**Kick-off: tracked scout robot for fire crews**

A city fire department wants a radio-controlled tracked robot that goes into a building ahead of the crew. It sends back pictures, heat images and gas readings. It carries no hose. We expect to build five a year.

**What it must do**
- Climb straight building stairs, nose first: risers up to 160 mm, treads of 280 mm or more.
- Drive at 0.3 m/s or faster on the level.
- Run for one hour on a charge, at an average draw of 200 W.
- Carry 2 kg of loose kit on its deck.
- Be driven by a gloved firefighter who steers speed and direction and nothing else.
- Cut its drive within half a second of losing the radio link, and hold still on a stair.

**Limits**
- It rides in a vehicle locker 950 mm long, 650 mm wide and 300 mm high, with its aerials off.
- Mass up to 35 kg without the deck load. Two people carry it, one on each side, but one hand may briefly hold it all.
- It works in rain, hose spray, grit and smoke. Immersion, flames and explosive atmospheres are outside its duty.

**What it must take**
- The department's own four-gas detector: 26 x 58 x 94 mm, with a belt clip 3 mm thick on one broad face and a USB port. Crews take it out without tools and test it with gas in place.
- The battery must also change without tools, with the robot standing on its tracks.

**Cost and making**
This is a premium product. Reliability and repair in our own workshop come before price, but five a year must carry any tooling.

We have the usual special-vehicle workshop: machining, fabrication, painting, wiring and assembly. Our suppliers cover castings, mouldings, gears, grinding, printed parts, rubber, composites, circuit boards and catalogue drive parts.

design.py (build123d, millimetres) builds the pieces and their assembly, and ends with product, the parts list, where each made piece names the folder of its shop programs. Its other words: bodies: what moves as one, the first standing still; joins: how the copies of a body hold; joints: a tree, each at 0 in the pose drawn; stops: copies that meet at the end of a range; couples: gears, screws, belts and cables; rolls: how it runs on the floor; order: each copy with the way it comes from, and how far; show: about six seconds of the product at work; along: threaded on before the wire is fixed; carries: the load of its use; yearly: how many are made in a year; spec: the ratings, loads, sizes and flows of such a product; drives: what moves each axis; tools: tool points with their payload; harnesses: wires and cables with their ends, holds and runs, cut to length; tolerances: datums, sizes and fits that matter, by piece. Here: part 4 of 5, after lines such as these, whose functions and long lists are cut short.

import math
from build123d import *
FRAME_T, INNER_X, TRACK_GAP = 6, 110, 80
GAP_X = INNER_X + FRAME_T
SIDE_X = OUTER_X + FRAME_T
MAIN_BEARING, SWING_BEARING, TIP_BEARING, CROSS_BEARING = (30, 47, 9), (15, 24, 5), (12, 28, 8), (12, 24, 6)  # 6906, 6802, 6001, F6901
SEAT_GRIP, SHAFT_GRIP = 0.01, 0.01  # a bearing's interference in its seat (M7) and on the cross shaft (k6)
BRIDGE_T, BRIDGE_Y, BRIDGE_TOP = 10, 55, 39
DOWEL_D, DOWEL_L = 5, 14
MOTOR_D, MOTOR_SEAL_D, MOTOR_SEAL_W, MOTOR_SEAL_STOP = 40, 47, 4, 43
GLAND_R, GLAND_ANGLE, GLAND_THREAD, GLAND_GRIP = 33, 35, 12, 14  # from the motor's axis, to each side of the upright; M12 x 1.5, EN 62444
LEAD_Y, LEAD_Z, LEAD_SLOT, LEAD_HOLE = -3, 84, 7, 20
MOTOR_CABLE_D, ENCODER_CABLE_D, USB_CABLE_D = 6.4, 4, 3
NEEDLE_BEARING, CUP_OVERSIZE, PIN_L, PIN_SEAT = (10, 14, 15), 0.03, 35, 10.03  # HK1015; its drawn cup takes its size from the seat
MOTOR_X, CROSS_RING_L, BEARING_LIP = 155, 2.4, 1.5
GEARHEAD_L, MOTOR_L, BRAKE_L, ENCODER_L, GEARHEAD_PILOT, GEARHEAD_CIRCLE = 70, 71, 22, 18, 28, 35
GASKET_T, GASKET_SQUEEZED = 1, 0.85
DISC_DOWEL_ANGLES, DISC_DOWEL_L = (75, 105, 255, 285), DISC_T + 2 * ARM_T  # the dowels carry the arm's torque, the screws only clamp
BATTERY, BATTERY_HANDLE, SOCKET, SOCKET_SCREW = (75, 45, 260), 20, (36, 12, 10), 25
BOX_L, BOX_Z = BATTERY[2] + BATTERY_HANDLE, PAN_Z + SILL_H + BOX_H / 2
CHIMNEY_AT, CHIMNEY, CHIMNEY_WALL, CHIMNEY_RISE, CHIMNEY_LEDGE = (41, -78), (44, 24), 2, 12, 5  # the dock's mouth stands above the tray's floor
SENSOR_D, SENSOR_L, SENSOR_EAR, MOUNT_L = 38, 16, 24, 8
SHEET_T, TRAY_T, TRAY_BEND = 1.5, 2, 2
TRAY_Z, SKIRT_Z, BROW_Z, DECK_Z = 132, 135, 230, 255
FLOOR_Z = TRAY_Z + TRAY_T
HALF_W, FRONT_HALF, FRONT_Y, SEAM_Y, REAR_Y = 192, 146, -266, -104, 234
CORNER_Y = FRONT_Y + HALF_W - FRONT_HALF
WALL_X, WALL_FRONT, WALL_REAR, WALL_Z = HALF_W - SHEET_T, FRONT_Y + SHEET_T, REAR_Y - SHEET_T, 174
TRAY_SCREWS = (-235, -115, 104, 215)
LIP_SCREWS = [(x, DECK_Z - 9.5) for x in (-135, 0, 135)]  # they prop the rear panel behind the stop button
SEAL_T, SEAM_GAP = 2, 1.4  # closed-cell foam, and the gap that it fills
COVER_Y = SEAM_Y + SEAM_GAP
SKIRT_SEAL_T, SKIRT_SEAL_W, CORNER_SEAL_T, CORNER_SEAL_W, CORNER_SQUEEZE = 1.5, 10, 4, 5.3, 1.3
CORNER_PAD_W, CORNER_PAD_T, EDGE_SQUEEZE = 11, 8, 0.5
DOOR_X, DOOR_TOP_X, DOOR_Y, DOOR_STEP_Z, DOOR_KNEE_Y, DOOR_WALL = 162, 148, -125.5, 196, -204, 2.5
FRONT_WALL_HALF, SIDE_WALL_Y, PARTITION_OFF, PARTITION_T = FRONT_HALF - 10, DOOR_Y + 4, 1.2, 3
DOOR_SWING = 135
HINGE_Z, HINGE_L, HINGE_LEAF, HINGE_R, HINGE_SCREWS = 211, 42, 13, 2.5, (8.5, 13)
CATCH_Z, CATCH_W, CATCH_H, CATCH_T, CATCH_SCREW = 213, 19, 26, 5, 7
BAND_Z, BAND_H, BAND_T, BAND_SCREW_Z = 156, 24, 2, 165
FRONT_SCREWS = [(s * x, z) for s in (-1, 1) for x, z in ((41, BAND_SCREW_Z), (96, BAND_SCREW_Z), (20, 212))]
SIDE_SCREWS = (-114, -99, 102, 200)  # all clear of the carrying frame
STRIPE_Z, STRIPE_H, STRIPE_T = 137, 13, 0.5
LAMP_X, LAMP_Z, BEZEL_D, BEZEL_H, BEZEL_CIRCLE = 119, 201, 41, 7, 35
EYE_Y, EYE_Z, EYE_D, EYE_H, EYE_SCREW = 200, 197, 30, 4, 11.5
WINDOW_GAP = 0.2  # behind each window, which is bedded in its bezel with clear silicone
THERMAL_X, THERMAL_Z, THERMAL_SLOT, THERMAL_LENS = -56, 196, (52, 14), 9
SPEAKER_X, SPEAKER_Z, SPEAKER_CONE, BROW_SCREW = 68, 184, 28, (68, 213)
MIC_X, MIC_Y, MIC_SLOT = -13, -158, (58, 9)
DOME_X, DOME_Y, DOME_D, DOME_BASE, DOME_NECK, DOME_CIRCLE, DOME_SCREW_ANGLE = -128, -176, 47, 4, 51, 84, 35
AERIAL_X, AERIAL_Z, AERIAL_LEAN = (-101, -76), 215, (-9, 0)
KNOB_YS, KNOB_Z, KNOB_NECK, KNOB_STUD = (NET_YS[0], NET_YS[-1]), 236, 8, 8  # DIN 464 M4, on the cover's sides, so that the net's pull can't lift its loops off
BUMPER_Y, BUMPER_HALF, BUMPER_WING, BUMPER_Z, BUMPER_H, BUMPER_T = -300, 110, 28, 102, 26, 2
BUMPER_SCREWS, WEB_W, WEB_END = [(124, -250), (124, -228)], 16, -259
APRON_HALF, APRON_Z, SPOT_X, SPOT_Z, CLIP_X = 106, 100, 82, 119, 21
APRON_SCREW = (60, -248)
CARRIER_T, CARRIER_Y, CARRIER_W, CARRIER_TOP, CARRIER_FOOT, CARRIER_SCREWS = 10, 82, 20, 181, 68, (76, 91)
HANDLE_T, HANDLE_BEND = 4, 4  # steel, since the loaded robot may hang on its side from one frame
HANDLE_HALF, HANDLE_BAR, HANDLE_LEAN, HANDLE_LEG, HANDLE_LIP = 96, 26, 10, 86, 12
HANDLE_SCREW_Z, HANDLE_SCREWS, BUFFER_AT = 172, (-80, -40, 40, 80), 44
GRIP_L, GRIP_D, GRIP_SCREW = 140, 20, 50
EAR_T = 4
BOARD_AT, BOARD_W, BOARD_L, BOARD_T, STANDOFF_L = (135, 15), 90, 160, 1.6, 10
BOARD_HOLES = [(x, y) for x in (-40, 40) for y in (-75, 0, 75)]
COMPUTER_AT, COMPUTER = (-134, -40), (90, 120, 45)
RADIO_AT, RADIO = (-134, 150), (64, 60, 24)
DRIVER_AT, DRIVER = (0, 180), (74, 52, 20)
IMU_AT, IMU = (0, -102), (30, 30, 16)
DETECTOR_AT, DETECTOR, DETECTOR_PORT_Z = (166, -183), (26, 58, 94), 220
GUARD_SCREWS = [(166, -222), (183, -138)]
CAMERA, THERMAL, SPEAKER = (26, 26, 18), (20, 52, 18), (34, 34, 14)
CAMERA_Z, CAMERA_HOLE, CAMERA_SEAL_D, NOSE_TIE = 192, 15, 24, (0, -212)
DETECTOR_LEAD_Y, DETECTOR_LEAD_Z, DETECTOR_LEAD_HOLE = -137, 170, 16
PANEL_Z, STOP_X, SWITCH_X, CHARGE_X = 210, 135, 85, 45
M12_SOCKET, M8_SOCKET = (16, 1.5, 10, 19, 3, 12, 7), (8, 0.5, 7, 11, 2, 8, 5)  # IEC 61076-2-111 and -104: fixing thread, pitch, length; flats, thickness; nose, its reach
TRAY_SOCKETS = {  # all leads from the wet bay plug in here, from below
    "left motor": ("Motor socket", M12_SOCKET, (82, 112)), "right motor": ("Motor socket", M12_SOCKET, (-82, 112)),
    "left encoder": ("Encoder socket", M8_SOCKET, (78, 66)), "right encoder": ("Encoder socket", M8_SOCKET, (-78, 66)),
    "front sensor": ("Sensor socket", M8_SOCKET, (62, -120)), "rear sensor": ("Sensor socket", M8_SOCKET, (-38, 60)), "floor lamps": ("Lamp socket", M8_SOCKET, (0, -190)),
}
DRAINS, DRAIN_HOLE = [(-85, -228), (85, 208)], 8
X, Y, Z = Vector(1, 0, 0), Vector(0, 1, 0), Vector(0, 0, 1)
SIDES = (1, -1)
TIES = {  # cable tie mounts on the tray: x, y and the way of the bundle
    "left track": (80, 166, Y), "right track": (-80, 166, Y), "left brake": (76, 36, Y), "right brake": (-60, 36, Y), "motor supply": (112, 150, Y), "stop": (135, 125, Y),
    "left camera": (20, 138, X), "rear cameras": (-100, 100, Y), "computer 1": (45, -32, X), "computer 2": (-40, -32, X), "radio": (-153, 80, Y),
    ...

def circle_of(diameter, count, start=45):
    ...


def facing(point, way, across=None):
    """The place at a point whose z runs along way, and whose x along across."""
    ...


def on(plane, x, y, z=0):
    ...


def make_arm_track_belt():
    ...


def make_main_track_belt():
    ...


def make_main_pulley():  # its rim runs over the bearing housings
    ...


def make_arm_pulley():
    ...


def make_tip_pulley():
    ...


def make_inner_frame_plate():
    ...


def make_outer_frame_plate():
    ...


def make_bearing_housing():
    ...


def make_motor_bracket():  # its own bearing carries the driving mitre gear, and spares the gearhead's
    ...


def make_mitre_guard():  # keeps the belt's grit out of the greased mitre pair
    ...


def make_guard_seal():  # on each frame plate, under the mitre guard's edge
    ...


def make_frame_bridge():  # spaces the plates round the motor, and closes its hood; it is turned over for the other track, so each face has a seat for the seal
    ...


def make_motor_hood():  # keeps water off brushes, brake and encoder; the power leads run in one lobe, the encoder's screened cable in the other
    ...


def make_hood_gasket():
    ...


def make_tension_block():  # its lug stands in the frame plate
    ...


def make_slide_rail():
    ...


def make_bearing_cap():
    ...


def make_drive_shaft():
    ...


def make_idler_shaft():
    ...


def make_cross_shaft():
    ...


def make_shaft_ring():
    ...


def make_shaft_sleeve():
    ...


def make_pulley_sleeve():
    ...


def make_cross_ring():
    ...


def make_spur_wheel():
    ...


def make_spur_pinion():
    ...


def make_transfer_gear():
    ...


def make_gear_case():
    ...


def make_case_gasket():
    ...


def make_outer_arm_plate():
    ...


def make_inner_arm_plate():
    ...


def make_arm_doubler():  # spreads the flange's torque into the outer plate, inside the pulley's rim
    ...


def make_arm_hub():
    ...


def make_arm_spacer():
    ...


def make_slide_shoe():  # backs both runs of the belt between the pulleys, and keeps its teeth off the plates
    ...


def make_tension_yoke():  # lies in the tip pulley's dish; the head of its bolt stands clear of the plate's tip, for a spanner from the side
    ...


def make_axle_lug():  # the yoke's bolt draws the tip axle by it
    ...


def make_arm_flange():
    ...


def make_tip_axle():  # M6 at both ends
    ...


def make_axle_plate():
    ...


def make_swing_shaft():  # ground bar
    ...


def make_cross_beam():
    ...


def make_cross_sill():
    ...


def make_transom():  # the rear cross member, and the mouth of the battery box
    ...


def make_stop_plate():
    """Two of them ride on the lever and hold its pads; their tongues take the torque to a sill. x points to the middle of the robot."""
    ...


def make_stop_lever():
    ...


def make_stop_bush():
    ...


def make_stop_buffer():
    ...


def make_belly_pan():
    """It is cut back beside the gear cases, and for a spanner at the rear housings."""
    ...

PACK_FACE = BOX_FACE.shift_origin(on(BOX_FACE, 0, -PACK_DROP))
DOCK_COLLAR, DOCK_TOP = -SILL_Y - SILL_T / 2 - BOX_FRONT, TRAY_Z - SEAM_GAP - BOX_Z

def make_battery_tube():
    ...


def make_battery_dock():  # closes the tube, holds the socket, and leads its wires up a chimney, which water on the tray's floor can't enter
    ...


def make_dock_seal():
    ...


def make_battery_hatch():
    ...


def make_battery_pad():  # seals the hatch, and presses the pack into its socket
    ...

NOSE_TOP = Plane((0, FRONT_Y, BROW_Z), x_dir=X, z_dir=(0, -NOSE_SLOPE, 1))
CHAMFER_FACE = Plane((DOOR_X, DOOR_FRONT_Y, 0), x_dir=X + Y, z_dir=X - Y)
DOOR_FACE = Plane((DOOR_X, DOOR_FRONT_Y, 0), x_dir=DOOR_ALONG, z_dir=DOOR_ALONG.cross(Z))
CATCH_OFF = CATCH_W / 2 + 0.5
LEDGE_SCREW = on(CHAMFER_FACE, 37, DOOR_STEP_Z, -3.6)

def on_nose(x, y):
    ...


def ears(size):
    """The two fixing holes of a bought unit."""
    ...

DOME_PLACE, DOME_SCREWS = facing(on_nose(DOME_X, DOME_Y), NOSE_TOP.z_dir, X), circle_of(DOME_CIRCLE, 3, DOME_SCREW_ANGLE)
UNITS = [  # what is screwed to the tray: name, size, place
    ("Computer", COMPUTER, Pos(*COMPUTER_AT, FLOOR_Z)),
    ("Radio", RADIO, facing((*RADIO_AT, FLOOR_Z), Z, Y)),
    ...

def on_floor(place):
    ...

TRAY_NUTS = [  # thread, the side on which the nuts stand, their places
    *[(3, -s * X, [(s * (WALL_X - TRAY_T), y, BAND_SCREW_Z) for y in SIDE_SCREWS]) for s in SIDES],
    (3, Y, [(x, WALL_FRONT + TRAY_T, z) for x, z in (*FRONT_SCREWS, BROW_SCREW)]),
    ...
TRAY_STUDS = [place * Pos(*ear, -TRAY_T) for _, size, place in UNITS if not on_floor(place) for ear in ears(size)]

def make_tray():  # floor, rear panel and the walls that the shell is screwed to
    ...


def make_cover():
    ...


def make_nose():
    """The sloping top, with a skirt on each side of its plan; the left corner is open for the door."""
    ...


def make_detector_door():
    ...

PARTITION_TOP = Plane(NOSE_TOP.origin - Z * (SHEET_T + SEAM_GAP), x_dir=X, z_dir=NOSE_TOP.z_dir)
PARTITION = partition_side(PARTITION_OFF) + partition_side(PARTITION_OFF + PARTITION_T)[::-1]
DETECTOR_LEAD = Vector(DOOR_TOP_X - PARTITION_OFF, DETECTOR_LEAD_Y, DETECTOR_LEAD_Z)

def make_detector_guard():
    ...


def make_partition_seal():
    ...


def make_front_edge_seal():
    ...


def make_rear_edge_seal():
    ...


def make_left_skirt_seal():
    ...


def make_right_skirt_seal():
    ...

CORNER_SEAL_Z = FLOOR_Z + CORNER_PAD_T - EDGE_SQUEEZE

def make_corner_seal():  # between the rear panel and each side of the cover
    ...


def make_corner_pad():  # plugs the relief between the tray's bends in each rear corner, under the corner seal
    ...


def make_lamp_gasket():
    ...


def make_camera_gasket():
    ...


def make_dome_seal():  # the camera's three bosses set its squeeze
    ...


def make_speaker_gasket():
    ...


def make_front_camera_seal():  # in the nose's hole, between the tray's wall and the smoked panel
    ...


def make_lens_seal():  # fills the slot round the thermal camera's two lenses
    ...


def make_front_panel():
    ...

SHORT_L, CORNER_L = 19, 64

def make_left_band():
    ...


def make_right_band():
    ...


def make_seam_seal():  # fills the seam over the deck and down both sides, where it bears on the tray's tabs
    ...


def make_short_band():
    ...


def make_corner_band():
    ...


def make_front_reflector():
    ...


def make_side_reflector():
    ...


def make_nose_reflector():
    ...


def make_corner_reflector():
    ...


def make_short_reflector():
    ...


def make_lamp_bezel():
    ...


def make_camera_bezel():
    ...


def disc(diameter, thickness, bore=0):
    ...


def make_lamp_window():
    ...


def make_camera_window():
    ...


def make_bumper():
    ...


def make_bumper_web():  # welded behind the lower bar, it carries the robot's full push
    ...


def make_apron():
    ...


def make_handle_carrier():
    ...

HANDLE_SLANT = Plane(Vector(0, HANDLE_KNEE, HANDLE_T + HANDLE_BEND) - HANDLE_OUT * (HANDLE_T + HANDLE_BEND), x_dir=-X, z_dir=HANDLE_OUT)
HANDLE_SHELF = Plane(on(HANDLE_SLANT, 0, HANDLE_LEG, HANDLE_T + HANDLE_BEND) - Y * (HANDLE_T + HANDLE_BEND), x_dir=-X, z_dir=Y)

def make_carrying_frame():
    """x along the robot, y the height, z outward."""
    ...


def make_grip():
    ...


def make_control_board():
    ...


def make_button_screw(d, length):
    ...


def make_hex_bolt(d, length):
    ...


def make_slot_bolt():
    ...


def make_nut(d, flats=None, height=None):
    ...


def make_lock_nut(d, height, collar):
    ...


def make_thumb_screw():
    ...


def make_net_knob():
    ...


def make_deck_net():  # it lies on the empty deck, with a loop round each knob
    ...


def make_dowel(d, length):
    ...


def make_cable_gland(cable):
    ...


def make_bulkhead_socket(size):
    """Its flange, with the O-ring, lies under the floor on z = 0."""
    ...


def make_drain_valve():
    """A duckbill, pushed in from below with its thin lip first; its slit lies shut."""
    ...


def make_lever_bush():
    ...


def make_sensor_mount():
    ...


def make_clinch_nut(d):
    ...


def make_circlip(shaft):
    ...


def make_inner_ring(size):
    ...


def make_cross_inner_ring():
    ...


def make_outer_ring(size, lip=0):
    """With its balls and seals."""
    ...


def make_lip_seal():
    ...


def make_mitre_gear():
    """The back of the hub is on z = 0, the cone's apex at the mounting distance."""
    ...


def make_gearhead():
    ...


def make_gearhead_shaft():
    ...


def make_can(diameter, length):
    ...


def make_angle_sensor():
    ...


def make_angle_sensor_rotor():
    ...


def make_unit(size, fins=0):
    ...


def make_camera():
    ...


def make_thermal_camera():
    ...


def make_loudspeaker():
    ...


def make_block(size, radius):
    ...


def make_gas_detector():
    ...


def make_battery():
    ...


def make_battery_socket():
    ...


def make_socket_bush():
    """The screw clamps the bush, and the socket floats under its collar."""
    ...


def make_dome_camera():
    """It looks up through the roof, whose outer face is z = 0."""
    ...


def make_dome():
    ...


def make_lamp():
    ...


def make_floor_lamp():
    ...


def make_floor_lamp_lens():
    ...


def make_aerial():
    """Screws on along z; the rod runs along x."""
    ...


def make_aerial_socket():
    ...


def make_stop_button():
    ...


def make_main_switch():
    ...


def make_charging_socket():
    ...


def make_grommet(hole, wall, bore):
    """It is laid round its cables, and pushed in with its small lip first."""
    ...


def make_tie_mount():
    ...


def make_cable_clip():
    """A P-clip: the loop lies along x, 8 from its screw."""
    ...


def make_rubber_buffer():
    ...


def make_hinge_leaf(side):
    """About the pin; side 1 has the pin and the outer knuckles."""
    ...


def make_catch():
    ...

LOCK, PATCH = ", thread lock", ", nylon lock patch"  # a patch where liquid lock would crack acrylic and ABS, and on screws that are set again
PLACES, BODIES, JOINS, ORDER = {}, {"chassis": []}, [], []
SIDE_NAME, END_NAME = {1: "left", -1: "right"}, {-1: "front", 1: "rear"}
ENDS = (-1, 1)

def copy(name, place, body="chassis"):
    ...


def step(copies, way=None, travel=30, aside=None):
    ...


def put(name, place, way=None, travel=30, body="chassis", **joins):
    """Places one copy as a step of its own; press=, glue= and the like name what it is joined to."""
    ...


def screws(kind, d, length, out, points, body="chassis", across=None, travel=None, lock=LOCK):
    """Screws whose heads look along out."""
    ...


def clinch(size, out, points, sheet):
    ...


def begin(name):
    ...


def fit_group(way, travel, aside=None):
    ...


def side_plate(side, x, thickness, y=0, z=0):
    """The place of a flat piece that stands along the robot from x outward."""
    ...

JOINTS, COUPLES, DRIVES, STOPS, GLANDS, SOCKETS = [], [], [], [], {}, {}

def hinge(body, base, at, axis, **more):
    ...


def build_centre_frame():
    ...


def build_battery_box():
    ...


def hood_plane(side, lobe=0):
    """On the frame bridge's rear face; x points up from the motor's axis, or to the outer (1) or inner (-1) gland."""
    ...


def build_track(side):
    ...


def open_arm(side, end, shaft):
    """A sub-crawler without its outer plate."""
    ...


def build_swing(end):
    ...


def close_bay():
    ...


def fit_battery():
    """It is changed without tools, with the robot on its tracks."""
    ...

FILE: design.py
def build_tray():
    put("Dock seal", Pos(*CHIMNEY_AT, BOX_Z + DOCK_TOP), Z, 20, glue="Battery dock-1")
    begin("tray")
    tray = put("Tray", Location())
    posts = [(BOARD_AT[0] + u, BOARD_AT[1] + v) for u, v in BOARD_HOLES]
    for post in posts:
        put("Standoff", Pos(*post, TRAY_Z), -Z, 12, press=tray)
    for size, out, points in TRAY_NUTS:
        clinch(size, out, points, tray)
    for place in TRAY_STUDS:
        put("Clinch stud", place, -Plane(place).z_dir, 15, press=tray)
    for hole in DRAINS:
        put("Drain valve", Pos(*hole, TRAY_Z), -Z, 10, snap=tray)
    for name, (kind, size, hole) in TRAY_SOCKETS.items():
        SOCKETS[name] = put(kind, Pos(*hole, TRAY_Z), -Z, 12)
        put(f"Socket nut {size[0]}", Pos(*hole, FLOOR_Z), Z, 10)
    begin("apron")
    put("Apron", Location())
    behind = FRONT_Y + BUMPER_T
    for s in SIDES:
        step([copy("Floor lamp", facing((s * SPOT_X, FRONT_Y, SPOT_Z), -Y)), copy("Floor lamp lens", facing((s * SPOT_X, FRONT_Y - 9, SPOT_Z), -Y))], -Y, 15)
        put("Thin nut M8", facing((s * SPOT_X, behind, SPOT_Z), Y, X), Y, 30)
        put("Cable clip", facing((s * CLIP_X, behind, SPOT_Z), Y, X), Y, 30)
        screws("Button screw", 3, 8, -Y, [(s * CLIP_X, FRONT_Y, SPOT_Z)])
        put("Nut M3", facing((s * CLIP_X, behind + 2, SPOT_Z), Y, X), Y, 30)
    fit_group(-Z, 20)
    screws("Button screw", 4, 8, -Z, [(s * APRON_SCREW[0], APRON_SCREW[1], TRAY_Z - BUMPER_T) for s in SIDES])
    begin("bumper")
    bumper = put("Bumper", Location())
    put("Bumper web", Pos(0, 0, BUMPER_Z + 1), -Z, 20, weld=bumper)  # TIG fillets in short stitches, so that it stays straight
    fit_group(-Z, 45)
    screws("Button screw", 4, 8, -Z, [(s * x, y, TRAY_Z - BUMPER_T) for s in SIDES for x, y in BUMPER_SCREWS])
    fit_group(Z, 80)
    screws("Button screw", 3, 8, Z, [(s * (INNER_X + FRAME_T / 2), y, FLOOR_Z) for s in SIDES for y in TRAY_SCREWS])
    for name, size, place in UNITS:
        if name == "Loudspeaker":
            put("Speaker gasket", place, Y, 12)
            place = place * Pos(0, 0, GASKET_SQUEEZED)
        plane = Plane(place)
        put(name, place, plane.z_dir, 12)
        if on_floor(place):
            screws("Button screw", 3, 8, Z, [on(plane, *ear, EAR_T) for ear in ears(size)], lock=PATCH if name == "Inertial sensor" else LOCK)
        else:
            step([copy("Lock nut M3", place * Pos(*ear, EAR_T)) for ear in ears(size)], plane.z_dir, 16)
    inside = WALL_REAR - TRAY_T
    put("Lens seal", facing((THERMAL_X, WALL_FRONT + TRAY_T, THERMAL_Z), -Y, Z), -Y, 10, glue="Thermal camera-1")
    put("Lamp window", facing((0, WALL_REAR, PANEL_Z), Y), Y, 10, glue=tray)  # the same disc shuts the rear camera's hole
    for s in SIDES:
        put("Corner pad", facing((0, 0, FLOOR_Z + CORNER_PAD_T / 2), s * Z, s * X), -s * X, 10, glue=tray)
        put("Corner seal", facing((s * (WALL_X + CORNER_SQUEEZE - CORNER_SEAL_W / 2), inside, CORNER_SEAL_Z), -Y, X), s * X, 10, glue=tray)
        put(f"{SIDE_NAME[s].capitalize()} skirt seal", Pos(0, 0, FLOOR_Z), Z, 10, glue=tray)
    for name, x, nut in (("Stop button", STOP_X, "Panel nut 22"), ("Main switch", SWITCH_X, "Panel nut 22"), ("Charging socket", CHARGE_X, "Panel nut 16")):
        put(name, facing((x, WALL_REAR, PANEL_Z), Y, Z), Y, 40)
        put(nut, facing((x, inside, PANEL_Z), -Y, Z), -Y, 40)
    for x in AERIAL_X:
        put("Aerial socket", facing((x, inside, AERIAL_Z), Y), -Y, 12)
        put("Aerial nut", facing((x, WALL_REAR, AERIAL_Z), Y), Y, 10)
    guard = put("Detector guard", Location(), Z, 60, glue=tray)  # its foot is bedded in silicone
    put("Partition grommet", facing(DETECTOR_LEAD, -X), -X, 10, snap=guard)
    screws("Button screw", 3, 8, Z, [(*p, FLOOR_Z + EAR_T) for p in GUARD_SCREWS])
    put("Partition seal", PARTITION_TOP.location, Z, 10, glue=guard)
    for name, a, b, out in (("Front edge seal", 0, -1, CHAMFER_FACE.z_dir), ("Rear edge seal", 3, 4, X)):
        put(name, facing((Vector(PARTITION[a]) + PARTITION[b]) / 2 + Z * FLOOR_Z, out, Z.cross(out)), out, 10, glue=guard)
    put("Gas detector", Pos(*DETECTOR_AT, FLOOR_Z + EAR_T), Z, 60, rests=guard)
    put("Control board", Pos(*BOARD_AT, TRAY_Z + STANDOFF_L), Z, 40)
    screws("Button screw", 3, 6, Z, [(*post, TRAY_Z + STANDOFF_L + BOARD_T) for post in posts])
    mounts = [copy("Tie mount", facing((x, y, FLOOR_Z), Z, along)) for x, y, along in TIES.values()]
    step(mounts, Z, 10)
    JOINS.extend([mount, tray, "glue"] for mount in mounts)

def build_shell():
    corner = Plane((-(FRONT_HALF + HALF_W) / 2, (FRONT_Y + CORNER_Y) / 2, 0), x_dir=X - Y, z_dir=-X - Y)
    front, short = Plane.XZ.offset(-FRONT_Y), CHAMFER_FACE.shift_origin(on(CHAMFER_FACE, -SHORT_L / 2 - 2.5, 0))
    flank = lambda s, y: Plane((s * HALF_W, y, 0), x_dir=s * Y, z_dir=s * X)
    stick = lambda name, plane, z, to: put(name, plane.location * Pos(0, z), plane.z_dir, 10, glue=to)
    pin, up = Vector(HALF_W + HINGE_R, DOOR_Y, HINGE_Z), NOSE_TOP.z_dir

    def fit_catch(face, along, wall, length, body):
        put("Magnetic catch", face.location * Pos(along, CATCH_Z), face.z_dir, 10, body)
        screws("Button screw", 3, length, -face.z_dir, [on(face, along, CATCH_Z + s * CATCH_SCREW, -wall) for s in SIDES], body)

    def fit_bezel(kind, at, out, across):
        put(f"{kind} gasket", facing(at, out, across), out, 10)
        begin(f"{kind.lower()} bezel {SIDE_NAME[math.copysign(1, at.X)]}")
        bezel = put(f"{kind} bezel", facing(at + out * GASKET_SQUEEZED, out, across))
        put(f"{kind} window", facing(at + out * (GASKET_SQUEEZED + WINDOW_GAP), out), -out, 10, glue=bezel)
        fit_group(out, 10)

    def bolt_leaf(way, wall, body):
        holes = [Vector(HALF_W, DOOR_Y + way * HINGE_SCREWS[0], HINGE_Z + s * HINGE_SCREWS[1]) for s in SIDES]
        screws("Button screw", 3, 8, X, [p + X * 1.5 for p in holes], body)
        step([copy("Nut M3", facing(p - X * wall, -X, Z), body) for p in holes], -X, 10)

    begin("nose")
    nose = put("Nose", Location())
    fit_catch(CHAMFER_FACE, -CATCH_OFF, SHEET_T, 5, "chassis")
    for s in SIDES:
        at = Vector(s * LAMP_X, FRONT_Y, LAMP_Z)
        put("Lamp", facing(at + Y * SHEET_T, Y, X), Y, 20)
        fit_bezel("Lamp", at, -Y, X)
        screws("Button screw", 3, 12, -Y, [at + Vector(u, 2.5 - BEZEL_H - GASKET_SQUEEZED, v) for u, v in circle_of(BEZEL_CIRCLE, 4)], lock=PATCH)
    put("Dome seal", DOME_PLACE * Pos(0, 0, -SHEET_T - SEAL_T), -up, 10, glue=nose)
    step([copy("Dome camera", DOME_PLACE), copy("Dome", DOME_PLACE * Pos(0, 0, DOME_BASE))], -up, 35)
    screws("Button screw", 3, 8, up, [on(Plane(DOME_PLACE), *p) for p in DOME_SCREWS], lock=PATCH)
    put("Microphone", facing(on_nose(MIC_X, MIC_Y) - up * SHEET_T, -up, X), -up, 20, glue=nose)
    put("Tie mount", facing(on_nose(*NOSE_TIE) - up * SHEET_T, -up, X), -up, 20, glue=nose)
    step([copy("Hinge fixed leaf", Pos(pin)), copy("Hinge door leaf", Pos(pin), "door")], X, 10)
    bolt_leaf(1, SHEET_T, "chassis")
    begin("door")
    put("Detector door", Location(), body="door")
    fit_catch(DOOR_FACE, CATCH_OFF, DOOR_WALL, 6, "door")
    screws("Tapping screw", 2.9, 6.5, Z, [LEDGE_SCREW], "door")
    fit_group(Z, 70)
    bolt_leaf(-1, DOOR_WALL, "door")
    for name, plane in (("Front reflector", front), ("Corner reflector", corner), ("Nose reflector", flank(-1, (SEAM_Y + CORNER_Y) / 2)), ("Short reflector", short),
                        ("Short reflector", flank(1, (SEAM_Y + DOOR_Y) / 2))):
        stick(name, plane, STRIPE_Z, nose)
    stick("Seam seal", Plane((0, SEAM_Y, 0), x_dir=-X, z_dir=Y), 0, nose)
    stick("Short band", short, BAND_Z, nose)
    stick("Corner band", corner, BAND_Z, nose)
    fit_group(-Y, 1, Z * 125)
    screws("Button screw", 3, 6, -Y, [on(front, *BROW_SCREW)])
    put("Front camera seal", facing((0, WALL_FRONT, CAMERA_Z), -Y), -Y, 10, glue="Tray-1")
    put("Front panel", front.location, -Y, 15)
    screws("Button screw", 3, 8, -Y, [on(front, *p, BAND_T) for p in FRONT_SCREWS], lock=PATCH)
    hinge("door", "chassis", pin, Z, range=[0, DOOR_SWING], holds_by=["Hinge fixed leaf-1", "Hinge door leaf-1"])

    begin("cover")
    cover = put("Cover", Location())
    for s in SIDES:
        stick("Side reflector", flank(s, (COVER_Y + REAR_Y) / 2), STRIPE_Z, cover)
        clinch(3, -s * X, [(s * WALL_X, EYE_Y, EYE_Z + k * EYE_SCREW) for k in SIDES], cover)
        clinch(4, -s * X, [(s * WALL_X, y, KNOB_Z) for y in KNOB_YS], cover)
    fit_group(Y, 1, Z * 125)  # it comes down clear of the seam's seal, and is pushed forward onto it
    screws("Button screw", 3, 6, Y, [(x, REAR_Y, z) for x, z in LIP_SCREWS])
    for s, band in zip(SIDES, ("Left band", "Right band")):
        eye = Vector(s * HALF_W, EYE_Y, EYE_Z)
        fit_bezel("Camera", eye, s * X, Z)
        screws("Button screw", 3, 8, s * X, [eye + Vector(s * (GASKET_SQUEEZED + EYE_H), 0, k * EYE_SCREW) for k in SIDES], lock=PATCH)
        put(band, side_plate(s, HALF_W, BAND_T), s * X, 8)
        screws("Button screw", 3, 8, s * X, [(s * (HALF_W + BAND_T), y, BAND_SCREW_Z) for y in SIDE_SCREWS], lock=PATCH)
    for x, lean in zip(AERIAL_X, AERIAL_LEAN):
        put("Aerial", facing((x, WALL_REAR + 2.5, AERIAL_Z), Y, Z.rotate(Axis.Y, lean)), Y, 10)
    knobs = [put("Net knob", facing((s * HALF_W, y, KNOB_Z), s * X), s * X, 10) for s in SIDES for y in KNOB_YS]
    net = put("Deck net", Location(), Z, 40)
    JOINS.extend([net, knob, "snap"] for knob in knobs)


def build_handle(side):
    out = side * X
    put("Handle carrier", side_plate(side, SIDE_X, CARRIER_T), out, 60)
    screws("Button screw", 5, 16, out, [(side * (SIDE_X + CARRIER_T), s * CARRIER_Y, z) for s in SIDES for z in CARRIER_SCREWS])
    place = facing((side * (SIDE_X + CARRIER_T), 0, 0), out, side * Y)
    slant, shelf = Plane(place * HANDLE_SLANT.location), Plane(place * HANDLE_SHELF.location)
    begin(f"{SIDE_NAME[side]} handle")
    put("Carrying frame", place)
    put("Grip", shelf.location * Pos(0, HANDLE_LIP / 2, HANDLE_T), out, 25)
    screws("Tapping screw", 2.9, 13, -Z, [on(shelf, s * GRIP_SCREW, HANDLE_LIP / 2) for s in SIDES])
    step([copy("Rubber buffer", slant.location * Pos(s * (HANDLE_HALF - HANDLE_BAR / 2), BUFFER_AT, HANDLE_T)) for s in SIDES], slant.z_dir, 8)
    fit_group(out, 50)
    screws("Button screw", 4, 12, out, [(side * (SIDE_X + CARRIER_T + HANDLE_T), y, HANDLE_SCREW_Z) for y in HANDLE_SCREWS])


build_centre_frame()
for side in SIDES:
    for end, shaft in build_track(side).items():
        open_arm(side, end, shaft)
build_battery_box()
for end in ENDS:
    build_swing(end)
build_tray()
close_bay()
build_shell()
for side in SIDES:
    build_handle(side)
fit_battery()
JOINTS.sort(key=lambda joint: joint["on"] != "chassis")


# ---- Wiring
# 25.9 V, 14 A: battery > blind-mate socket > two-pole main switch > control board J1.
# Motor rail, 12 A: fuse F1 (15 A) > stop relays K1 and K2 in series (16 A each, precharge across K2) > J2 > motor driver > both motors and encoders.
#   The driver is set to draw 15 A at most; each motor gets its peak of 11 A below two thirds of full speed. Braking current returns to the pack by D4.
# 25.9 V, 2.5 A by fuse F2: lamps (J8), floor lamps (J9), both converters and, through the stop button (J3), both relay coils and both brakes (J10, J11).
#   The button, or the controller's 300 ms radio watchdog, takes the current from motors and brakes alike, whatever the driver does.
# 12 V, 2 A: J6 > radio and computer, which feeds cameras, microphone, inertial sensor and gas detector over USB. J6 also has the computer's RS-232 line.
# 5 V, 1 A: controller and both angle sensors (J5, J7). J4 is the serial line to the motor driver.
# Each encoder has a screened cable of its own, each signal twisted with a supply core; the screen is grounded at the driver.
# The upper body parts from chassis and tracks at seven sealed sockets in its floor, and at two plug pairs in the battery's leads.

HARNESSES, TRAY_READY = [], "Tie mount-1"


def end_on(piece, by, at, out, row=None, **more):
    return {"on": piece, "by": by, "at": list(at), "out": list(out), **({"row": list(row)} if row else {}), **more}


def on_board(ref, **more):
    twins = {"keyed": "not needed: its twin lies on the same nets, pin for pin"} if ref in ("J8", "J9", "J10", "J11") else {}
    return {"board": "Control board-1", "ref": ref, **twins, **more}


def tie(name, bundle=4):
    x, y, along = TIES[name]
    return {"tie": f"Tie mount-{list(TIES).index(name) + 1}", "at": [x, y, FLOOR_Z + 5.3 + bundle / 2], "along": list(along)}


def up_chimney(x):
    return [[x, CHIMNEY_AT[1], z] for z in (TRAY_Z - 15, FLOOR_Z + CHIMNEY_RISE)] + [[x, -45, 164]]


def inline(by, lead, way, mate):
    """One half of a plug pair that lies between a lead's two ties."""
    (x, front, _), (_, rear, _) = TIES[f"{lead} 1"], TIES[f"{lead} 2"]
    return {"by": by, "at": [x, (front + rear) / 2, FLOOR_Z + 9], "out": list(way * Y), "row": list(X), "mates": mate, "after": TRAY_READY}


def under_tray(name, by, leaves):
    _, size, at = TRAY_SOCKETS[name]
    return end_on(SOCKETS[name], by, (*at, TRAY_Z - size[6]), -Z, leaves.cross(Z), exit=list(leaves), after=TRAY_READY)


def over_tray(name):
    _, size, at = TRAY_SOCKETS[name]
    return end_on(SOCKETS[name], "lead", (*at, TRAY_Z + size[2]), Z, X)


def cable(kind, d, a, b, amps, *cores):
    return {"kind": kind, "d": d, "from": a, "to": b, "cores": [[net, str(k), str(k), colour, amps] for k, (net, colour) in enumerate(cores, 1)]}


def computer_port(by, out, across, z):
    half = Vector(out.X * COMPUTER[0], out.Y * COMPUTER[1]) / 2
    row = Y if out.X else X
    return end_on("Computer-1", by, Vector(*COMPUTER_AT, z) + half + row * across, out, row)


def driver_port(by, side, y, **more):
    return end_on("Motor driver-1", by, (side * DRIVER[0] / 2, DRIVER_AT[1] + y, FLOOR_Z + 9), side * X, Y, **more)


def harness(name, ends, runs, holds=None, after=TRAY_READY, **leads):
    HARNESSES.append({"name": name, "after": after, "ends": ends, "holds": holds or {}, "runs": runs, **leads})


def pin_to_pin(a, b, size, amps, *cores, first=1):
    return [[net, f"{a}.{k + 1}", f"{b}.{k + first}", f"{size} {colour}", amps] for k, (net, colour) in enumerate(cores)]


def usb(a="a", b="b"):
    return {"kind": "USB cable", "d": USB_CABLE_D, "from": a, "to": b, "amps": 0.3}


SWITCH_BACK, CAMERA_BACK = WALL_REAR - 38, TRAY_T + CAMERA[2]
socket_pins = lambda x, pitch: end_on("Battery socket-1", "solder", on(PACK_FACE, x, 0, SOCKET[2]), -Y, X, pitch=pitch, after="Battery socket-1")
PACK_WIRES = pin_to_pin("a", "b", "AWG14 silicone", 14, ("PACK-", "black"), ("PACK+", "red"))
CHARGING_WIRES = pin_to_pin("a", "b", "AWG18 silicone", 4, ("CHARGE-", "black"), ("CHARGE+", "red"))
harness("Battery lead", {"a": socket_pins(9, 7), "b": inline("XT60", "battery", -1, "Switch lead.a")},  # the live half has the sockets
        [["a", 170, *up_chimney(50), "t", 29, "b"]], {"t": tie("battery 1", 7.5)}, wires=PACK_WIRES)
harness("Switch lead", {"a": inline("XT60", "battery", 1, "Battery lead.b"), "b": end_on("Main switch-1", "screw", (SWITCH_X - 4, SWITCH_BACK, PANEL_Z), -Y, Z, pitch=7)},
        [["a", 29, "t", 145, [56, 135, 190], "b"]], {"t": tie("battery 2", 7.5)}, wires=PACK_WIRES)
harness("Switched supply", {"a": end_on("Main switch-1", "screw", (SWITCH_X + 4, SWITCH_BACK, PANEL_Z), -Y, Z, pitch=7), "b": on_board("J1", keyed="J1 has pins, J2 has sockets")},
        [["a", 165, [105, 145, 215], [145, 95, 205], "b"]], wires=pin_to_pin("a", "b", "AWG14 silicone", 14, ("GND", "black"), ("VBAT", "red")))
harness("Charging lead", {"a": socket_pins(-9, 5), "b": inline("XT30", "charging", -1, "Charging socket lead.a")},
        [["a", 170, *up_chimney(29), "t", 34, "b"]], {"t": tie("charging 1", 5)}, wires=CHARGING_WIRES)
harness("Charging socket lead", {"a": inline("XT30", "charging", 1, "Charging lead.b"), "b": end_on("Charging socket-1", "solder", (CHARGE_X, WALL_REAR - 16, PANEL_Z), -Y, X, pitch=5)},
        [["a", 34, "t", 150, [26, 140, 188], "b"]], {"t": tie("charging 2", 5)}, wires=CHARGING_WIRES)
harness("Motor supply", {"a": on_board("J2", keyed="J1 has pins, J2 has sockets"), "b": driver_port("ferrule", 1, 18, pitch=5.08)},
        [["a", 110, [116, 102, 192], [113, 125, 160], "t", 110, [98, 192, 144], "b"]], {"t": tie("motor supply", 7.5)},
        wires=pin_to_pin("a", "b", "AWG14 silicone", 12, ("GND", "black"), ("VMOT", "red")))
harness("Stop button", {"a": on_board("J3"), "b": end_on("Stop button-1", "screw", (STOP_X, SWITCH_BACK, PANEL_Z), -Y, X, pitch=7)},
        [["a", 120, [112, 55, 175], [135, 90, 162], "t", 105, [135, 158, 175], "b"]], {"t": tie("stop", 3)}, wires=pin_to_pin("a", "b", "AWG24", 0.65, ("VIN", "red"), ("COIL", "yellow")))
harness("Driver serial", {"a": on_board("J4"), "b": end_on("Motor driver-1", "JST XH 3", (31, DRIVER_AT[1] - 15, FLOOR_Z + DRIVER[2]), Z, Y)},
        [{"via": ["a", 175, [88, 55, 172], [70, 115, 178], [40, 155, 176], "b"], "cover": "twisted"}], wires=pin_to_pin("a", "b", "AWG26", 0.01, ("GND", "black"), ("DRV_TX", "white"), ("DRV_RX", "green")))
harness("Computer and radio supply", {"a": on_board("J6"), "b": computer_port("Micro-Fit 2x2", X, 2, 146),
                                      "r": end_on("Radio-1", "Micro-Fit 2x1", (RADIO_AT[0] - 20, RADIO_AT[1] - RADIO[0] / 2, 146), -Y, X)},
        [["a", 80, [85, -28, 172], "t1", 90, "t2"], ["t2", 44, "b"], ["t2", 220, [-72, -24, 175], [-110, 0, 186], [-150, 40, 178], "t3", 32, "r"]],
        {"t1": tie("computer 1", 5), "t2": tie("computer 2", 5), "t3": tie("radio", 3)},
        wires=pin_to_pin("a", "b", "AWG22", 1.3, ("+12V", "yellow"), ("GND", "black")) + [["PC_TX", "a.3", "b.3", "AWG26 white", 0.01], ["PC_RX", "a.4", "b.4", "AWG26 green", 0.01],
                                                                                       ["+12V", "a.6", "r.1", "AWG22 yellow", 0.45], ["GND", "a.5", "r.2", "AWG22 black", 0.45]])

MOTOR_CORES, BRAKE_CORES = (("M+", "brown"), ("M-", "blue")), (("COIL", "white"), ("BRAKE_LOW", "black"))
ENCODER_CORES = (("ENC_5V", "brown"), ("ENC_A", "white"), ("ENC_0V", "green"), ("ENC_B", "yellow"), ("SCREEN", "grey"))
ENCODER_CABLE = "2x2x0.14 screened twisted pair cable"
for k, side in enumerate(SIDES, 1):
    name, power, signal = SIDE_NAME[side], hood_plane(side, 1), hood_plane(side, -1)
    tabs = lambda piece, by, depth, pitch: end_on(f"{piece}-{k}", by, on(power, MOTOR_D / 2, 0, depth), (power.x_dir - Y).normalized(), power.y_dir, pitch=pitch)
    jacket_end = lambda lobe, depth: {"by": "strip", "at": list(on(lobe, GLAND_R, 0, depth)), "along": list(-Y)}
    gland = lambda lead, lobe: {"g": {"by": GLANDS[f"{name} {lead}"], "at": list(on(lobe, GLAND_R, 0, -BRIDGE_T - GLAND_GRIP)), "along": list(-Y)}}
    grommet = lambda off: [[side * x, LEAD_Y + off, LEAD_Z + off / 2] for x in (GAP_X + 1, INNER_X - 1)]
    four_core = cable("4x0.75 PUR cable", MOTOR_CABLE_D, "s", "p", 6, *MOTOR_CORES)
    four_core["cores"] += [[net, str(pin), str(pin), colour, 0.3] for pin, (net, colour) in enumerate(BRAKE_CORES, 3)]
    harness(f"{name.capitalize()} motor cable",
            {"motor": tabs("Motor", "spade 4.8", 19, 8), "brake": tabs("Brake", "spade 2.8", 40, 6),
             "s": jacket_end(power, -1), "p": under_tray(f"{name} motor", "M12 power 4", -Y)},
            [["motor", 13, "s"], ["brake", 35, "s"], ["s", 23, "g", 202, [side * 158, -3, 81], *grommet(-3), [side * 84, 18, 84], "p"]], gland("motor", power), GLANDS[f"{name} motor"], cables=[four_core],
            wires=pin_to_pin("motor", "s", "0.75 mm2", 6, *MOTOR_CORES) + pin_to_pin("brake", "s", "0.75 mm2", 0.3, *BRAKE_CORES, first=3))
    harness(f"{name.capitalize()} encoder cable",
            {"encoder": end_on(f"Encoder-{k}", "JST GH 4", on(signal, MOTOR_D / 2, 0, 52), signal.x_dir, signal.y_dir, fitted_in_place=True),
             "s": jacket_end(signal, 32), "p": under_tray(f"{name} encoder", "M8 5", -Y)},
            [["encoder", 26, "s", 56.5, "g", 126, [side * 131, 9, 84], *grommet(4), [side * 86, 18, 100], "p"]], gland("encoder", signal), GLANDS[f"{name} encoder"],
            cables=[cable(ENCODER_CABLE, ENCODER_CABLE_D, "s", "p", 0.05, *ENCODER_CORES)], wires=pin_to_pin("encoder", "s", "0.14 mm2", 0.05, *ENCODER_CORES[:4]))
    harness(f"{name.capitalize()} drive", {"a": over_tray(f"{name} motor"), "m": driver_port("ferrule", side, 6, pitch=5.08), "b": on_board(f"J{9 + k}")},
            [{"via": ["a", 66, "t1", 50, "m"], "cover": "twisted"}, ["a", 100, [side * 64, 80, 146], "t2", *([58] if side > 0 else [145, [-52, -32, 160], "t3", 125]), "b"]],
            {"t1": tie(f"{name} track", 5), "t2": tie(f"{name} brake", 3), **({} if side > 0 else {"t3": tie("brake crossing", 3)})},
            wires=pin_to_pin("a", "m", "AWG18 silicone", 6, *MOTOR_CORES) + pin_to_pin("b", "a", "AWG24", 0.3, *BRAKE_CORES, first=3))
    harness(f"{name.capitalize()} encoder lead", {"a": over_tray(f"{name} encoder"), "b": end_on("Motor driver-1", "JST PH 5", (side * 29, DRIVER_AT[1] - DRIVER[1] / 2, FLOOR_Z + 15), -Y, X)},
            [["a", 125, [side * 58, 85, 168], "b"]], cables=[cable(ENCODER_CABLE, ENCODER_CABLE_D, "a", "b", 0.05, *ENCODER_CORES)])

for k, end, ref, leaves, below, above in ((1, -1, "J7", -X, [100], [115]), (2, 1, "J5", Y, [145, [-70, 140, 112]], [62, "t", 130, [45, 24, 166]])):
    slant, name = Vector(0, -end, 1).normalized(), END_NAME[end]
    at = on(Plane(PLACES["Angle sensor"][k - 1]), 0, 0, SENSOR_L - 5) + slant * (SENSOR_D / 2)
    cores = (("+5V", "brown"), (f"{name.upper()}_POT", "black"), ("GND", "blue"))  # the middle contact of a three-pole M8 is marked 4
    harness(f"{name.capitalize()} angle sensor", {"a": end_on(f"Angle sensor-{k}", "lead", at, slant, X), "b": under_tray(f"{name} sensor", "M8 3", leaves)},
            [["a", *below, "b"]], cables=[cable("3x0.14 PUR cable", 3.5, "a", "b", 0.01, *cores)])
    harness(f"{name.capitalize()} sensor lead", {"a": over_tray(f"{name} sensor"), "b": on_board(ref)}, [{"via": ["a", *above, "b"], "cover": "twisted"}],
            {"t": tie("rear sensor", 3)} if end > 0 else {}, wires=pin_to_pin("a", "b", "AWG26", 0.01, *cores))

LAMP_WIRES = [[net, f"{lamp}.{pin}", f"b.{pin + 2 * k}", f"AWG26 {colour}", 0.15] for k, lamp in enumerate(SIDE_NAME.values()) for net, pin, colour in (("VIN", 1, "red"), ("LAMP", 2, "blue"))]
harness("Lamps", {**{SIDE_NAME[s]: end_on(f"Lamp-{k}", "JST PH 2", (s * LAMP_X, WALL_FRONT + 20, LAMP_Z), Y, X) for k, s in enumerate(SIDES, 1)}, "b": on_board("J8")},
        [["right", 145, [-80, -214, 222], "n", 200, [95, -190, 200], "t"], ["left", 135, [116, -190, 165], "t"], ["t", 100, [115, -80, 168], "b"]],
        {"t": tie("lamps"), "n": {"tie": f"Tie mount-{len(TIES) + 1}", "at": list(on_nose(*NOSE_TIE) - NOSE_TOP.z_dir * 8.2), "along": list(X)}}, "@nose", wires=LAMP_WIRES)
harness("Floor lamp lead", {"a": over_tray("floor lamps"), "b": on_board("J9")}, [["a", 62, "t1", 150, [125, -165, 150], "t2", 75, [138, -72, 168], "b"]],
        {"t1": tie("floor lamps 1", 3), "t2": tie("floor lamps 2", 3)}, wires=pin_to_pin("a", "b", "AWG26", 0.05, *[("VIN", "red"), ("LAMP", "blue")] * 2))
harness("Floor lamps", {**{SIDE_NAME[s]: end_on(f"Floor lamp-{k}", "lead", (s * SPOT_X, FRONT_Y + 12, SPOT_Z), Y, X) for k, s in enumerate(SIDES, 1)}, "b": under_tray("floor lamps", "M8 4", -Y)},
        [*[[SIDE_NAME[s], 75, [s * 65, -243, 113], f"{SIDE_NAME[s]} clip", 31, "y"] for s in SIDES], {"via": ["y", 49, "b"], "cover": "shrink"}],
        {**{f"{SIDE_NAME[s]} clip": {"by": f"Cable clip-{k}", "at": [s * CLIP_X, FRONT_Y + BUMPER_T + 2.6, SPOT_Z - 8], "along": list(X)} for k, s in enumerate(SIDES, 1)},
         "y": {"at": [0, -243, SPOT_Z - 8], "along": list(Y)}},
        cables=[{"kind": "2x0.14 black PUR cable", "d": 2.8, "from": lamp, "to": "b", "cores": [["VIN", "1", str(2 * k + 1), "red", 0.05], ["LAMP", "2", str(2 * k + 2), "blue", 0.05]]}
                for k, lamp in enumerate(SIDE_NAME.values())])

harness("Front camera", {"a": end_on("Camera-1", "lead", (0, WALL_FRONT + CAMERA_BACK, CAMERA_Z), Y), "b": computer_port("USB-A", -Y, 29, 148)},
        [["a", 110, "t", 100, "b"]], {"t": tie("front camera", 3)}, cables=[usb()])
harness("Thermal camera", {"a": end_on("Thermal camera-1", "lead", (THERMAL_X, WALL_FRONT + CAMERA_BACK, THERMAL_Z), Y), "b": computer_port("USB-A", -Y, 0, 148)},
        [["a", 100, "t", 100, "b"]], {"t": tie("thermal camera", 3)}, cables=[usb()])
harness("Gas detector", {"a": end_on("Gas detector-1", "micro USB", (DETECTOR_AT[0], DETECTOR_AT[1] + DETECTOR[1] / 2, DETECTOR_PORT_Z), Y, X, exit=list(-Z)), "b": computer_port("USB-A", -Y, 29, 165)},
        [["a", 62, "g", 135, [80, -150, 162], "t", 160, [-75, -165, 163], "b"]],
        {"g": {"by": "Partition grommet-1", "at": list(DETECTOR_LEAD - X * PARTITION_T / 2), "along": list(-X)}, "t": tie("detector", 3)}, cables=[usb()])
harness("Inertial sensor", {"a": end_on("Inertial sensor-1", "lead", (-IMU[0] / 2, IMU_AT[1] + 6, 144), -X), "b": computer_port("USB-A", X, -48, 146)}, [["a", 53, "b"]], cables=[usb()])
harness("Loudspeaker", {"a": end_on("Loudspeaker-1", "lead", (SPEAKER_X, WALL_FRONT + TRAY_T + SPEAKER[2], SPEAKER_Z), Y, X), "b": computer_port("JST PH 2", X, -48, 165)},
        [["a", 160, [55, -165, 150], "t", 115, [-45, -115, 162], "b"]], {"t": tie("speaker", 3)}, wires=pin_to_pin("a", "b", "AWG26", 0.5, ("SPK+", "red"), ("SPK-", "black")))
harness("Dome camera", {"a": end_on("Dome camera-1", "lead", on(Plane(DOME_PLACE), 0, 0, -8), -NOSE_TOP.z_dir), "b": computer_port("USB-A", -Y, -29, 165)},
        [["a", 120, "b"]], after="@nose", cables=[usb()])
harness("Microphone", {"a": end_on("Microphone-1", "lead", on_nose(MIC_X - 9, MIC_Y - 10) - NOSE_TOP.z_dir * 6, -X), "b": computer_port("USB-A", -Y, 0, 165)},
        [["a", 175, [-95, -172, 195], "b"]], after="@nose", cables=[usb()])
side_camera = lambda k, s: end_on(f"Camera-{k}", "lead", (s * (WALL_X - 12), EYE_Y - CAMERA[0] / 2, EYE_Z + 6), -Y)
harness("Right camera", {"a": side_camera(4, -1), "b": computer_port("USB-A", Y, -29, 166)}, [["a", 155, "b"]], cables=[usb()])
harness("Rear and left cameras", {"rear": end_on("Camera-2", "lead", (0, WALL_REAR - CAMERA_BACK, PANEL_Z), -Y), "left": side_camera(3, 1),
                                  "r": computer_port("USB-A", Y, 29, 166), "l": computer_port("USB-A", Y, 29, 148)},
        [["left", 215, [155, 140, 200], [80, 146, 165], [45, 144, 146], "t1", 165, [-60, 136, 166], [-96, 128, 158], "t2"], ["rear", 185, [-70, 155, 182], "t2"], ["t2", 65, "r"], ["t2", 59, "l"]],
        {"t1": tie("left camera", 3), "t2": tie("rear cameras", 6)}, cables=[usb("rear", "r"), usb("left", "l")])
harness("Radio link", {"a": computer_port("RJ45", Y, 0, 149), "b": end_on("Radio-1", "RJ45", (RADIO_AT[0], RADIO_AT[1] - RADIO[0] / 2, 149), -Y, X)},
        [["a", 56, "b"]], cables=[{"kind": "Cat6", "d": 4, "from": "a", "to": "b"}])
for k, x in enumerate(AERIAL_X, 1):
    harness(f"Aerial lead {k}", {"a": end_on("Radio-1", "SMA", (x - 45, RADIO_AT[1] - 10, FLOOR_Z + RADIO[2]), Z), "b": end_on(f"Aerial socket-{k}", "lead", (x, WALL_REAR - TRAY_T - 9, AERIAL_Z), -Y)},
            [["a", 120, "b"]], cables=[{"kind": "coax", "d": 2.5, "from": "a", "to": "b"}])


def copies(name, piece):
    return [place * piece for place in PLACES[name]]


if __name__ == "__main__":
    assembly = Compound(children=[
        *copies("Tray", make_tray()),  # Tray
        *copies("Nose", make_nose()),  # Nose
        *copies("Cover", make_cover()),  # Cover
        *copies("Belly pan", make_belly_pan()),  # Belly pan
        *copies("Apron", make_apron()),  # Apron
        *copies("Battery hatch", make_battery_hatch()),  # Battery hatch
        *copies("Mitre guard", make_mitre_guard()),  # Mitre guard
        *copies("Bumper", make_bumper()),  # Bumper
        *copies("Bumper web", make_bumper_web()),  # Bumper web
        *copies("Carrying frame", make_carrying_frame()),  # Carrying frame
        *copies("Inner frame plate", make_inner_frame_plate()),  # Inner frame plate
        *copies("Outer frame plate", make_outer_frame_plate()),  # Outer frame plate
        *copies("Outer arm plate", make_outer_arm_plate()),  # Outer arm plate
        *copies("Inner arm plate", make_inner_arm_plate()),  # Inner arm plate
        *copies("Lamp bezel", make_lamp_bezel()),  # Lamp bezel
        *copies("Camera bezel", make_camera_bezel()),  # Camera bezel
        *copies("Gear case", make_gear_case()),  # Gear case
        *copies("Motor hood", make_motor_hood()),  # Motor hood
        *copies("Tension yoke", make_tension_yoke()),  # Tension yoke
        *copies("Bearing housing", make_bearing_housing()),  # Bearing housing
        *copies("Motor bracket", make_motor_bracket()),  # Motor bracket
        *copies("Frame bridge", make_frame_bridge()),  # Frame bridge
        *copies("Tension block", make_tension_block()),  # Tension block
        *copies("Bearing cap", make_bearing_cap()),  # Bearing cap
        *copies("Arm doubler", make_arm_doubler()),  # Arm doubler
        *copies("Arm hub", make_arm_hub()),  # Arm hub
        *copies("Arm spacer", make_arm_spacer()),  # Arm spacer
        *copies("Axle lug", make_axle_lug()),  # Axle lug
        *copies("Cross beam", make_cross_beam()),  # Cross beam
        *copies("Cross sill", make_cross_sill()),  # Cross sill
        *copies("Transom", make_transom()),  # Transom
        *copies("Battery tube", make_battery_tube()),  # Battery tube
        *copies("Stop plate", make_stop_plate()),  # Stop plate
        *copies("Handle carrier", make_handle_carrier()),  # Handle carrier
        *copies("Shaft ring", make_shaft_ring()),  # Shaft ring
        *copies("Shaft sleeve", make_shaft_sleeve()),  # Shaft sleeve
        *copies("Pulley sleeve", make_pulley_sleeve()),  # Pulley sleeve
        *copies("Drive shaft", make_drive_shaft()),  # Drive shaft
        *copies("Idler shaft", make_idler_shaft()),  # Idler shaft
        *copies("Stop lever", make_stop_lever()),  # Stop lever
        *copies("Stop bush", make_stop_bush()),  # Stop bush
        *copies("Cross shaft", make_cross_shaft()),  # Cross shaft
        *copies("Cross ring", make_cross_ring()),  # Cross ring
        *copies("Tip axle", make_tip_axle()),  # Tip axle
        *copies("Swing shaft", make_swing_shaft()),  # Swing shaft
        *copies("Arm flange", make_arm_flange()),  # Arm flange
        *copies("Axle plate", make_axle_plate()),  # Axle plate
        *copies("Spur wheel", make_spur_wheel()),  # Spur wheel
        *copies("Spur pinion", make_spur_pinion()),  # Spur pinion
        *copies("Transfer gear", make_transfer_gear()),  # Transfer gear
        *copies("Main pulley", make_main_pulley()),  # Main pulley
        *copies("Arm pulley", make_arm_pulley()),  # Arm pulley
        *copies("Tip pulley", make_tip_pulley()),  # Tip pulley
        *copies("Slide rail", make_slide_rail()),  # Slide rail
        *copies("Slide shoe", make_slide_shoe()),  # Slide shoe
        *copies("Case gasket", make_case_gasket()),  # Case gasket
        *copies("Hood gasket", make_hood_gasket()),  # Hood gasket
        *copies("Lamp gasket", make_lamp_gasket()),  # Lamp gasket
        *copies("Camera gasket", make_camera_gasket()),  # Camera gasket
        *copies("Speaker gasket", make_speaker_gasket()),  # Speaker gasket
        *copies("Stop buffer", make_stop_buffer()),  # Stop buffer
        *copies("Battery pad", make_battery_pad()),  # Battery pad
        *copies("Seam seal", make_seam_seal()),  # Seam seal
        *copies("Guard seal", make_guard_seal()),  # Guard seal
        *copies("Dock seal", make_dock_seal()),  # Dock seal
        *copies("Partition seal", make_partition_seal()),  # Partition seal
        *copies("Front edge seal", make_front_edge_seal()),  # Front edge seal
        *copies("Rear edge seal", make_rear_edge_seal()),  # Rear edge seal
        *copies("Left skirt seal", make_left_skirt_seal()),  # Left skirt seal
        *copies("Right skirt seal", make_right_skirt_seal()),  # Right skirt seal
        *copies("Corner seal", make_corner_seal()),  # Corner seal
        *copies("Corner pad", make_corner_pad()),  # Corner pad
        *copies("Lens seal", make_lens_seal()),  # Lens seal
        *copies("Dome seal", make_dome_seal()),  # Dome seal
        *copies("Front camera seal", make_front_camera_seal()),  # Front camera seal
        *copies("Detector door", make_detector_door()),  # Detector door
        *copies("Detector guard", make_detector_guard()),  # Detector guard
        *copies("Grip", make_grip()),  # Grip
        *copies("Battery dock", make_battery_dock()),  # Battery dock
        *copies("Front panel", make_front_panel()),  # Front panel
        *copies("Left band", make_left_band()),  # Left band
        *copies("Right band", make_right_band()),  # Right band
        *copies("Short band", make_short_band()),  # Short band
        *copies("Corner band", make_corner_band()),  # Corner band
        *copies("Camera window", make_camera_window()),  # Camera window
        *copies("Lamp window", make_lamp_window()),  # Lamp window
        *copies("Front reflector", make_front_reflector()),  # Front reflector
        *copies("Side reflector", make_side_reflector()),  # Side reflector
        *copies("Nose reflector", make_nose_reflector()),  # Nose reflector
        *copies("Corner reflector", make_corner_reflector()),  # Corner reflector
        *copies("Short reflector", make_short_reflector()),  # Short reflector
        *copies("Control board", make_control_board()),  # Control board
        *copies("Arm track belt", make_arm_track_belt()),  # Arm track belt
        *copies("Main track belt", make_main_track_belt()),  # Main track belt
        *copies("Gearhead", make_gearhead()),  # Gearhead
        *copies("Gearhead shaft", make_gearhead_shaft()),  # Gearhead shaft
        *copies("Motor", make_can(MOTOR_D, MOTOR_L)),  # Motor
        *copies("Brake", make_can(MOTOR_D, BRAKE_L)),  # Brake
        *copies("Encoder", make_can(MOTOR_D, ENCODER_L)),  # Encoder
        *copies("Mitre gear", make_mitre_gear()),  # Mitre gear
        *copies("Main bearing inner", make_inner_ring(MAIN_BEARING)),  # Main bearing inner
        *copies("Main bearing outer", make_outer_ring(MAIN_BEARING)),  # Main bearing outer
        *copies("Cross bearing inner", make_cross_inner_ring()),  # Cross bearing inner
        *copies("Cross bearing outer", make_outer_ring(CROSS_BEARING, BEARING_LIP)),  # Cross bearing outer
        *copies("Swing bearing inner", make_inner_ring(SWING_BEARING)),  # Swing bearing inner
        *copies("Swing bearing outer", make_outer_ring(SWING_BEARING)),  # Swing bearing outer

        *copies("Tip bearing inner", make_inner_ring(TIP_BEARING)),  # Tip bearing inner
        *copies("Tip bearing outer", make_outer_ring(TIP_BEARING)),  # Tip bearing outer
        *copies("Lip seal", make_lip_seal()),  # Lip seal
        *copies("Circlip 30", make_circlip(30)),  # Circlip 30
        *copies("Circlip 12", make_circlip(12)),  # Circlip 12
        *copies("Motor seal", disc(MOTOR_SEAL_D, MOTOR_SEAL_W, MOTOR_D - 0.8)),  # Motor seal
        *copies("Needle bearing", disc(NEEDLE_BEARING[1] + CUP_OVERSIZE, NEEDLE_BEARING[2], NEEDLE_BEARING[0] + 0.04)),  # Needle bearing
        *copies("Transfer pin", make_dowel(NEEDLE_BEARING[0] + SHAFT_GRIP, PIN_L)),  # Transfer pin
        *copies("Dowel", make_dowel(DOWEL_D, DOWEL_L)),  # Dowel
        *copies("Flange dowel", make_dowel(DOWEL_D, DISC_DOWEL_L)),  # Flange dowel
        *copies("Slot bolt", make_slot_bolt()),  # Slot bolt
        *copies("Lever bush", make_lever_bush()),  # Lever bush
        *copies("Sensor mount", make_sensor_mount()),  # Sensor mount
        *copies("Thumb screw", make_thumb_screw()),  # Thumb screw
        *copies("Net knob", make_net_knob()),  # Net knob
        *copies("Deck net", make_deck_net()),  # Deck net
        *copies("Cable gland", make_cable_gland(MOTOR_CABLE_D)),  # Cable gland
        *copies("Small cable gland", make_cable_gland(ENCODER_CABLE_D)),  # Small cable gland
        *copies("Motor socket", make_bulkhead_socket(M12_SOCKET)),  # Motor socket
        *copies("Sensor socket", make_bulkhead_socket(M8_SOCKET)),  # Sensor socket
        *copies("Lamp socket", make_bulkhead_socket(M8_SOCKET)),  # Lamp socket
        *copies("Encoder socket", make_bulkhead_socket(M8_SOCKET)),  # Encoder socket
        *copies("Socket nut 16", make_nut(16, 19, 4)),  # Socket nut 16
        *copies("Socket nut 8", make_nut(8, 11, 2.5)),  # Socket nut 8
        *copies("Drain valve", make_drain_valve()),  # Drain valve
        *copies("End washer", disc(18, 1.6, 6.4)),  # End washer
        *copies("Nut M3", make_nut(3)),  # Nut M3
        *copies("Thin nut M8", make_nut(8)),  # Thin nut M8
        *copies("Nut M6, nylon lock patch", make_nut(6, 10, 5.2)),  # Nut M6, nylon lock patch
        *copies("Lock nut M3", make_lock_nut(3, 2.4, 1.6)),  # Lock nut M3
        *copies("Lock nut M6", make_lock_nut(6, 5.2, 1.8)),  # Lock nut M6
        *copies("Thin nut M5", make_nut(5, height=2.5)),  # Thin nut M5
        *copies("Clinch nut M3", make_clinch_nut(3)),  # Clinch nut M3
        *copies("Clinch nut M4", make_clinch_nut(4)),  # Clinch nut M4
        *copies("Clinch stud", disc(3, 12)),  # Clinch stud
        *copies("Standoff", disc(4.2, STANDOFF_L, 3)),  # Standoff
        *copies("Angle sensor", make_angle_sensor()),  # Angle sensor
        *copies("Angle sensor rotor", make_angle_sensor_rotor()),  # Angle sensor rotor
        *copies("Battery", make_battery()),  # Battery
        *copies("Battery socket", make_battery_socket()),  # Battery socket
        *copies("Socket bush", make_socket_bush()),  # Socket bush
        *copies("Computer", make_unit(COMPUTER, 11)),  # Computer
        *copies("Radio", make_unit(RADIO)),  # Radio
        *copies("Motor driver", make_unit(DRIVER, 7)),  # Motor driver
        *copies("Inertial sensor", make_unit(IMU)),  # Inertial sensor
        *copies("Camera", make_camera()),  # Camera
        *copies("Thermal camera", make_thermal_camera()),  # Thermal camera
        *copies("Loudspeaker", make_loudspeaker()),  # Loudspeaker
        *copies("Microphone", make_block((18, 68, 8), 4)),  # Microphone
        *copies("Gas detector", make_gas_detector()),  # Gas detector
        *copies("Dome camera", make_dome_camera()),  # Dome camera
        *copies("Dome", make_dome()),  # Dome
        *copies("Lamp", make_lamp()),  # Lamp
        *copies("Floor lamp", make_floor_lamp()),  # Floor lamp
        *copies("Floor lamp lens", make_floor_lamp_lens()),  # Floor lamp lens
        *copies("Aerial", make_aerial()),  # Aerial
        *copies("Aerial socket", make_aerial_socket()),  # Aerial socket
        *copies("Aerial nut", make_nut(6.35, 8, 2)),  # Aerial nut
        *copies("Stop button", make_stop_button()),  # Stop button
        *copies("Main switch", make_main_switch()),  # Main switch
        *copies("Charging socket", make_charging_socket()),  # Charging socket
        *copies("Panel nut 22", make_nut(22, 27, 5)),  # Panel nut 22
        *copies("Panel nut 16", make_nut(16, 19, 3)),  # Panel nut 16
        *copies("Frame grommet", make_grommet(LEAD_HOLE, FRAME_T, LEAD_HOLE - 4)),  # Frame grommet
        *copies("Partition grommet", make_grommet(DETECTOR_LEAD_HOLE, PARTITION_T, USB_CABLE_D)),  # Partition grommet
        *copies("Tie mount", make_tie_mount()),  # Tie mount
        *copies("Cable clip", make_cable_clip()),  # Cable clip
        *copies("Rubber buffer", make_rubber_buffer()),  # Rubber buffer
        *copies("Hinge fixed leaf", make_hinge_leaf(1)),  # Hinge fixed leaf
        *copies("Hinge door leaf", make_hinge_leaf(-1)),  # Hinge door leaf
        *copies("Magnetic catch", make_catch()),  # Magnetic catch
        *copies("Button screw M5x16, thread lock", make_button_screw(5, 16)),  # Button screw M5x16, thread lock
        *copies("Hex bolt M5x50", make_hex_bolt(5, 50)),  # Hex bolt M5x50
        *copies("Button screw M4x12, thread lock", make_button_screw(4, 12)),  # Button screw M4x12, thread lock
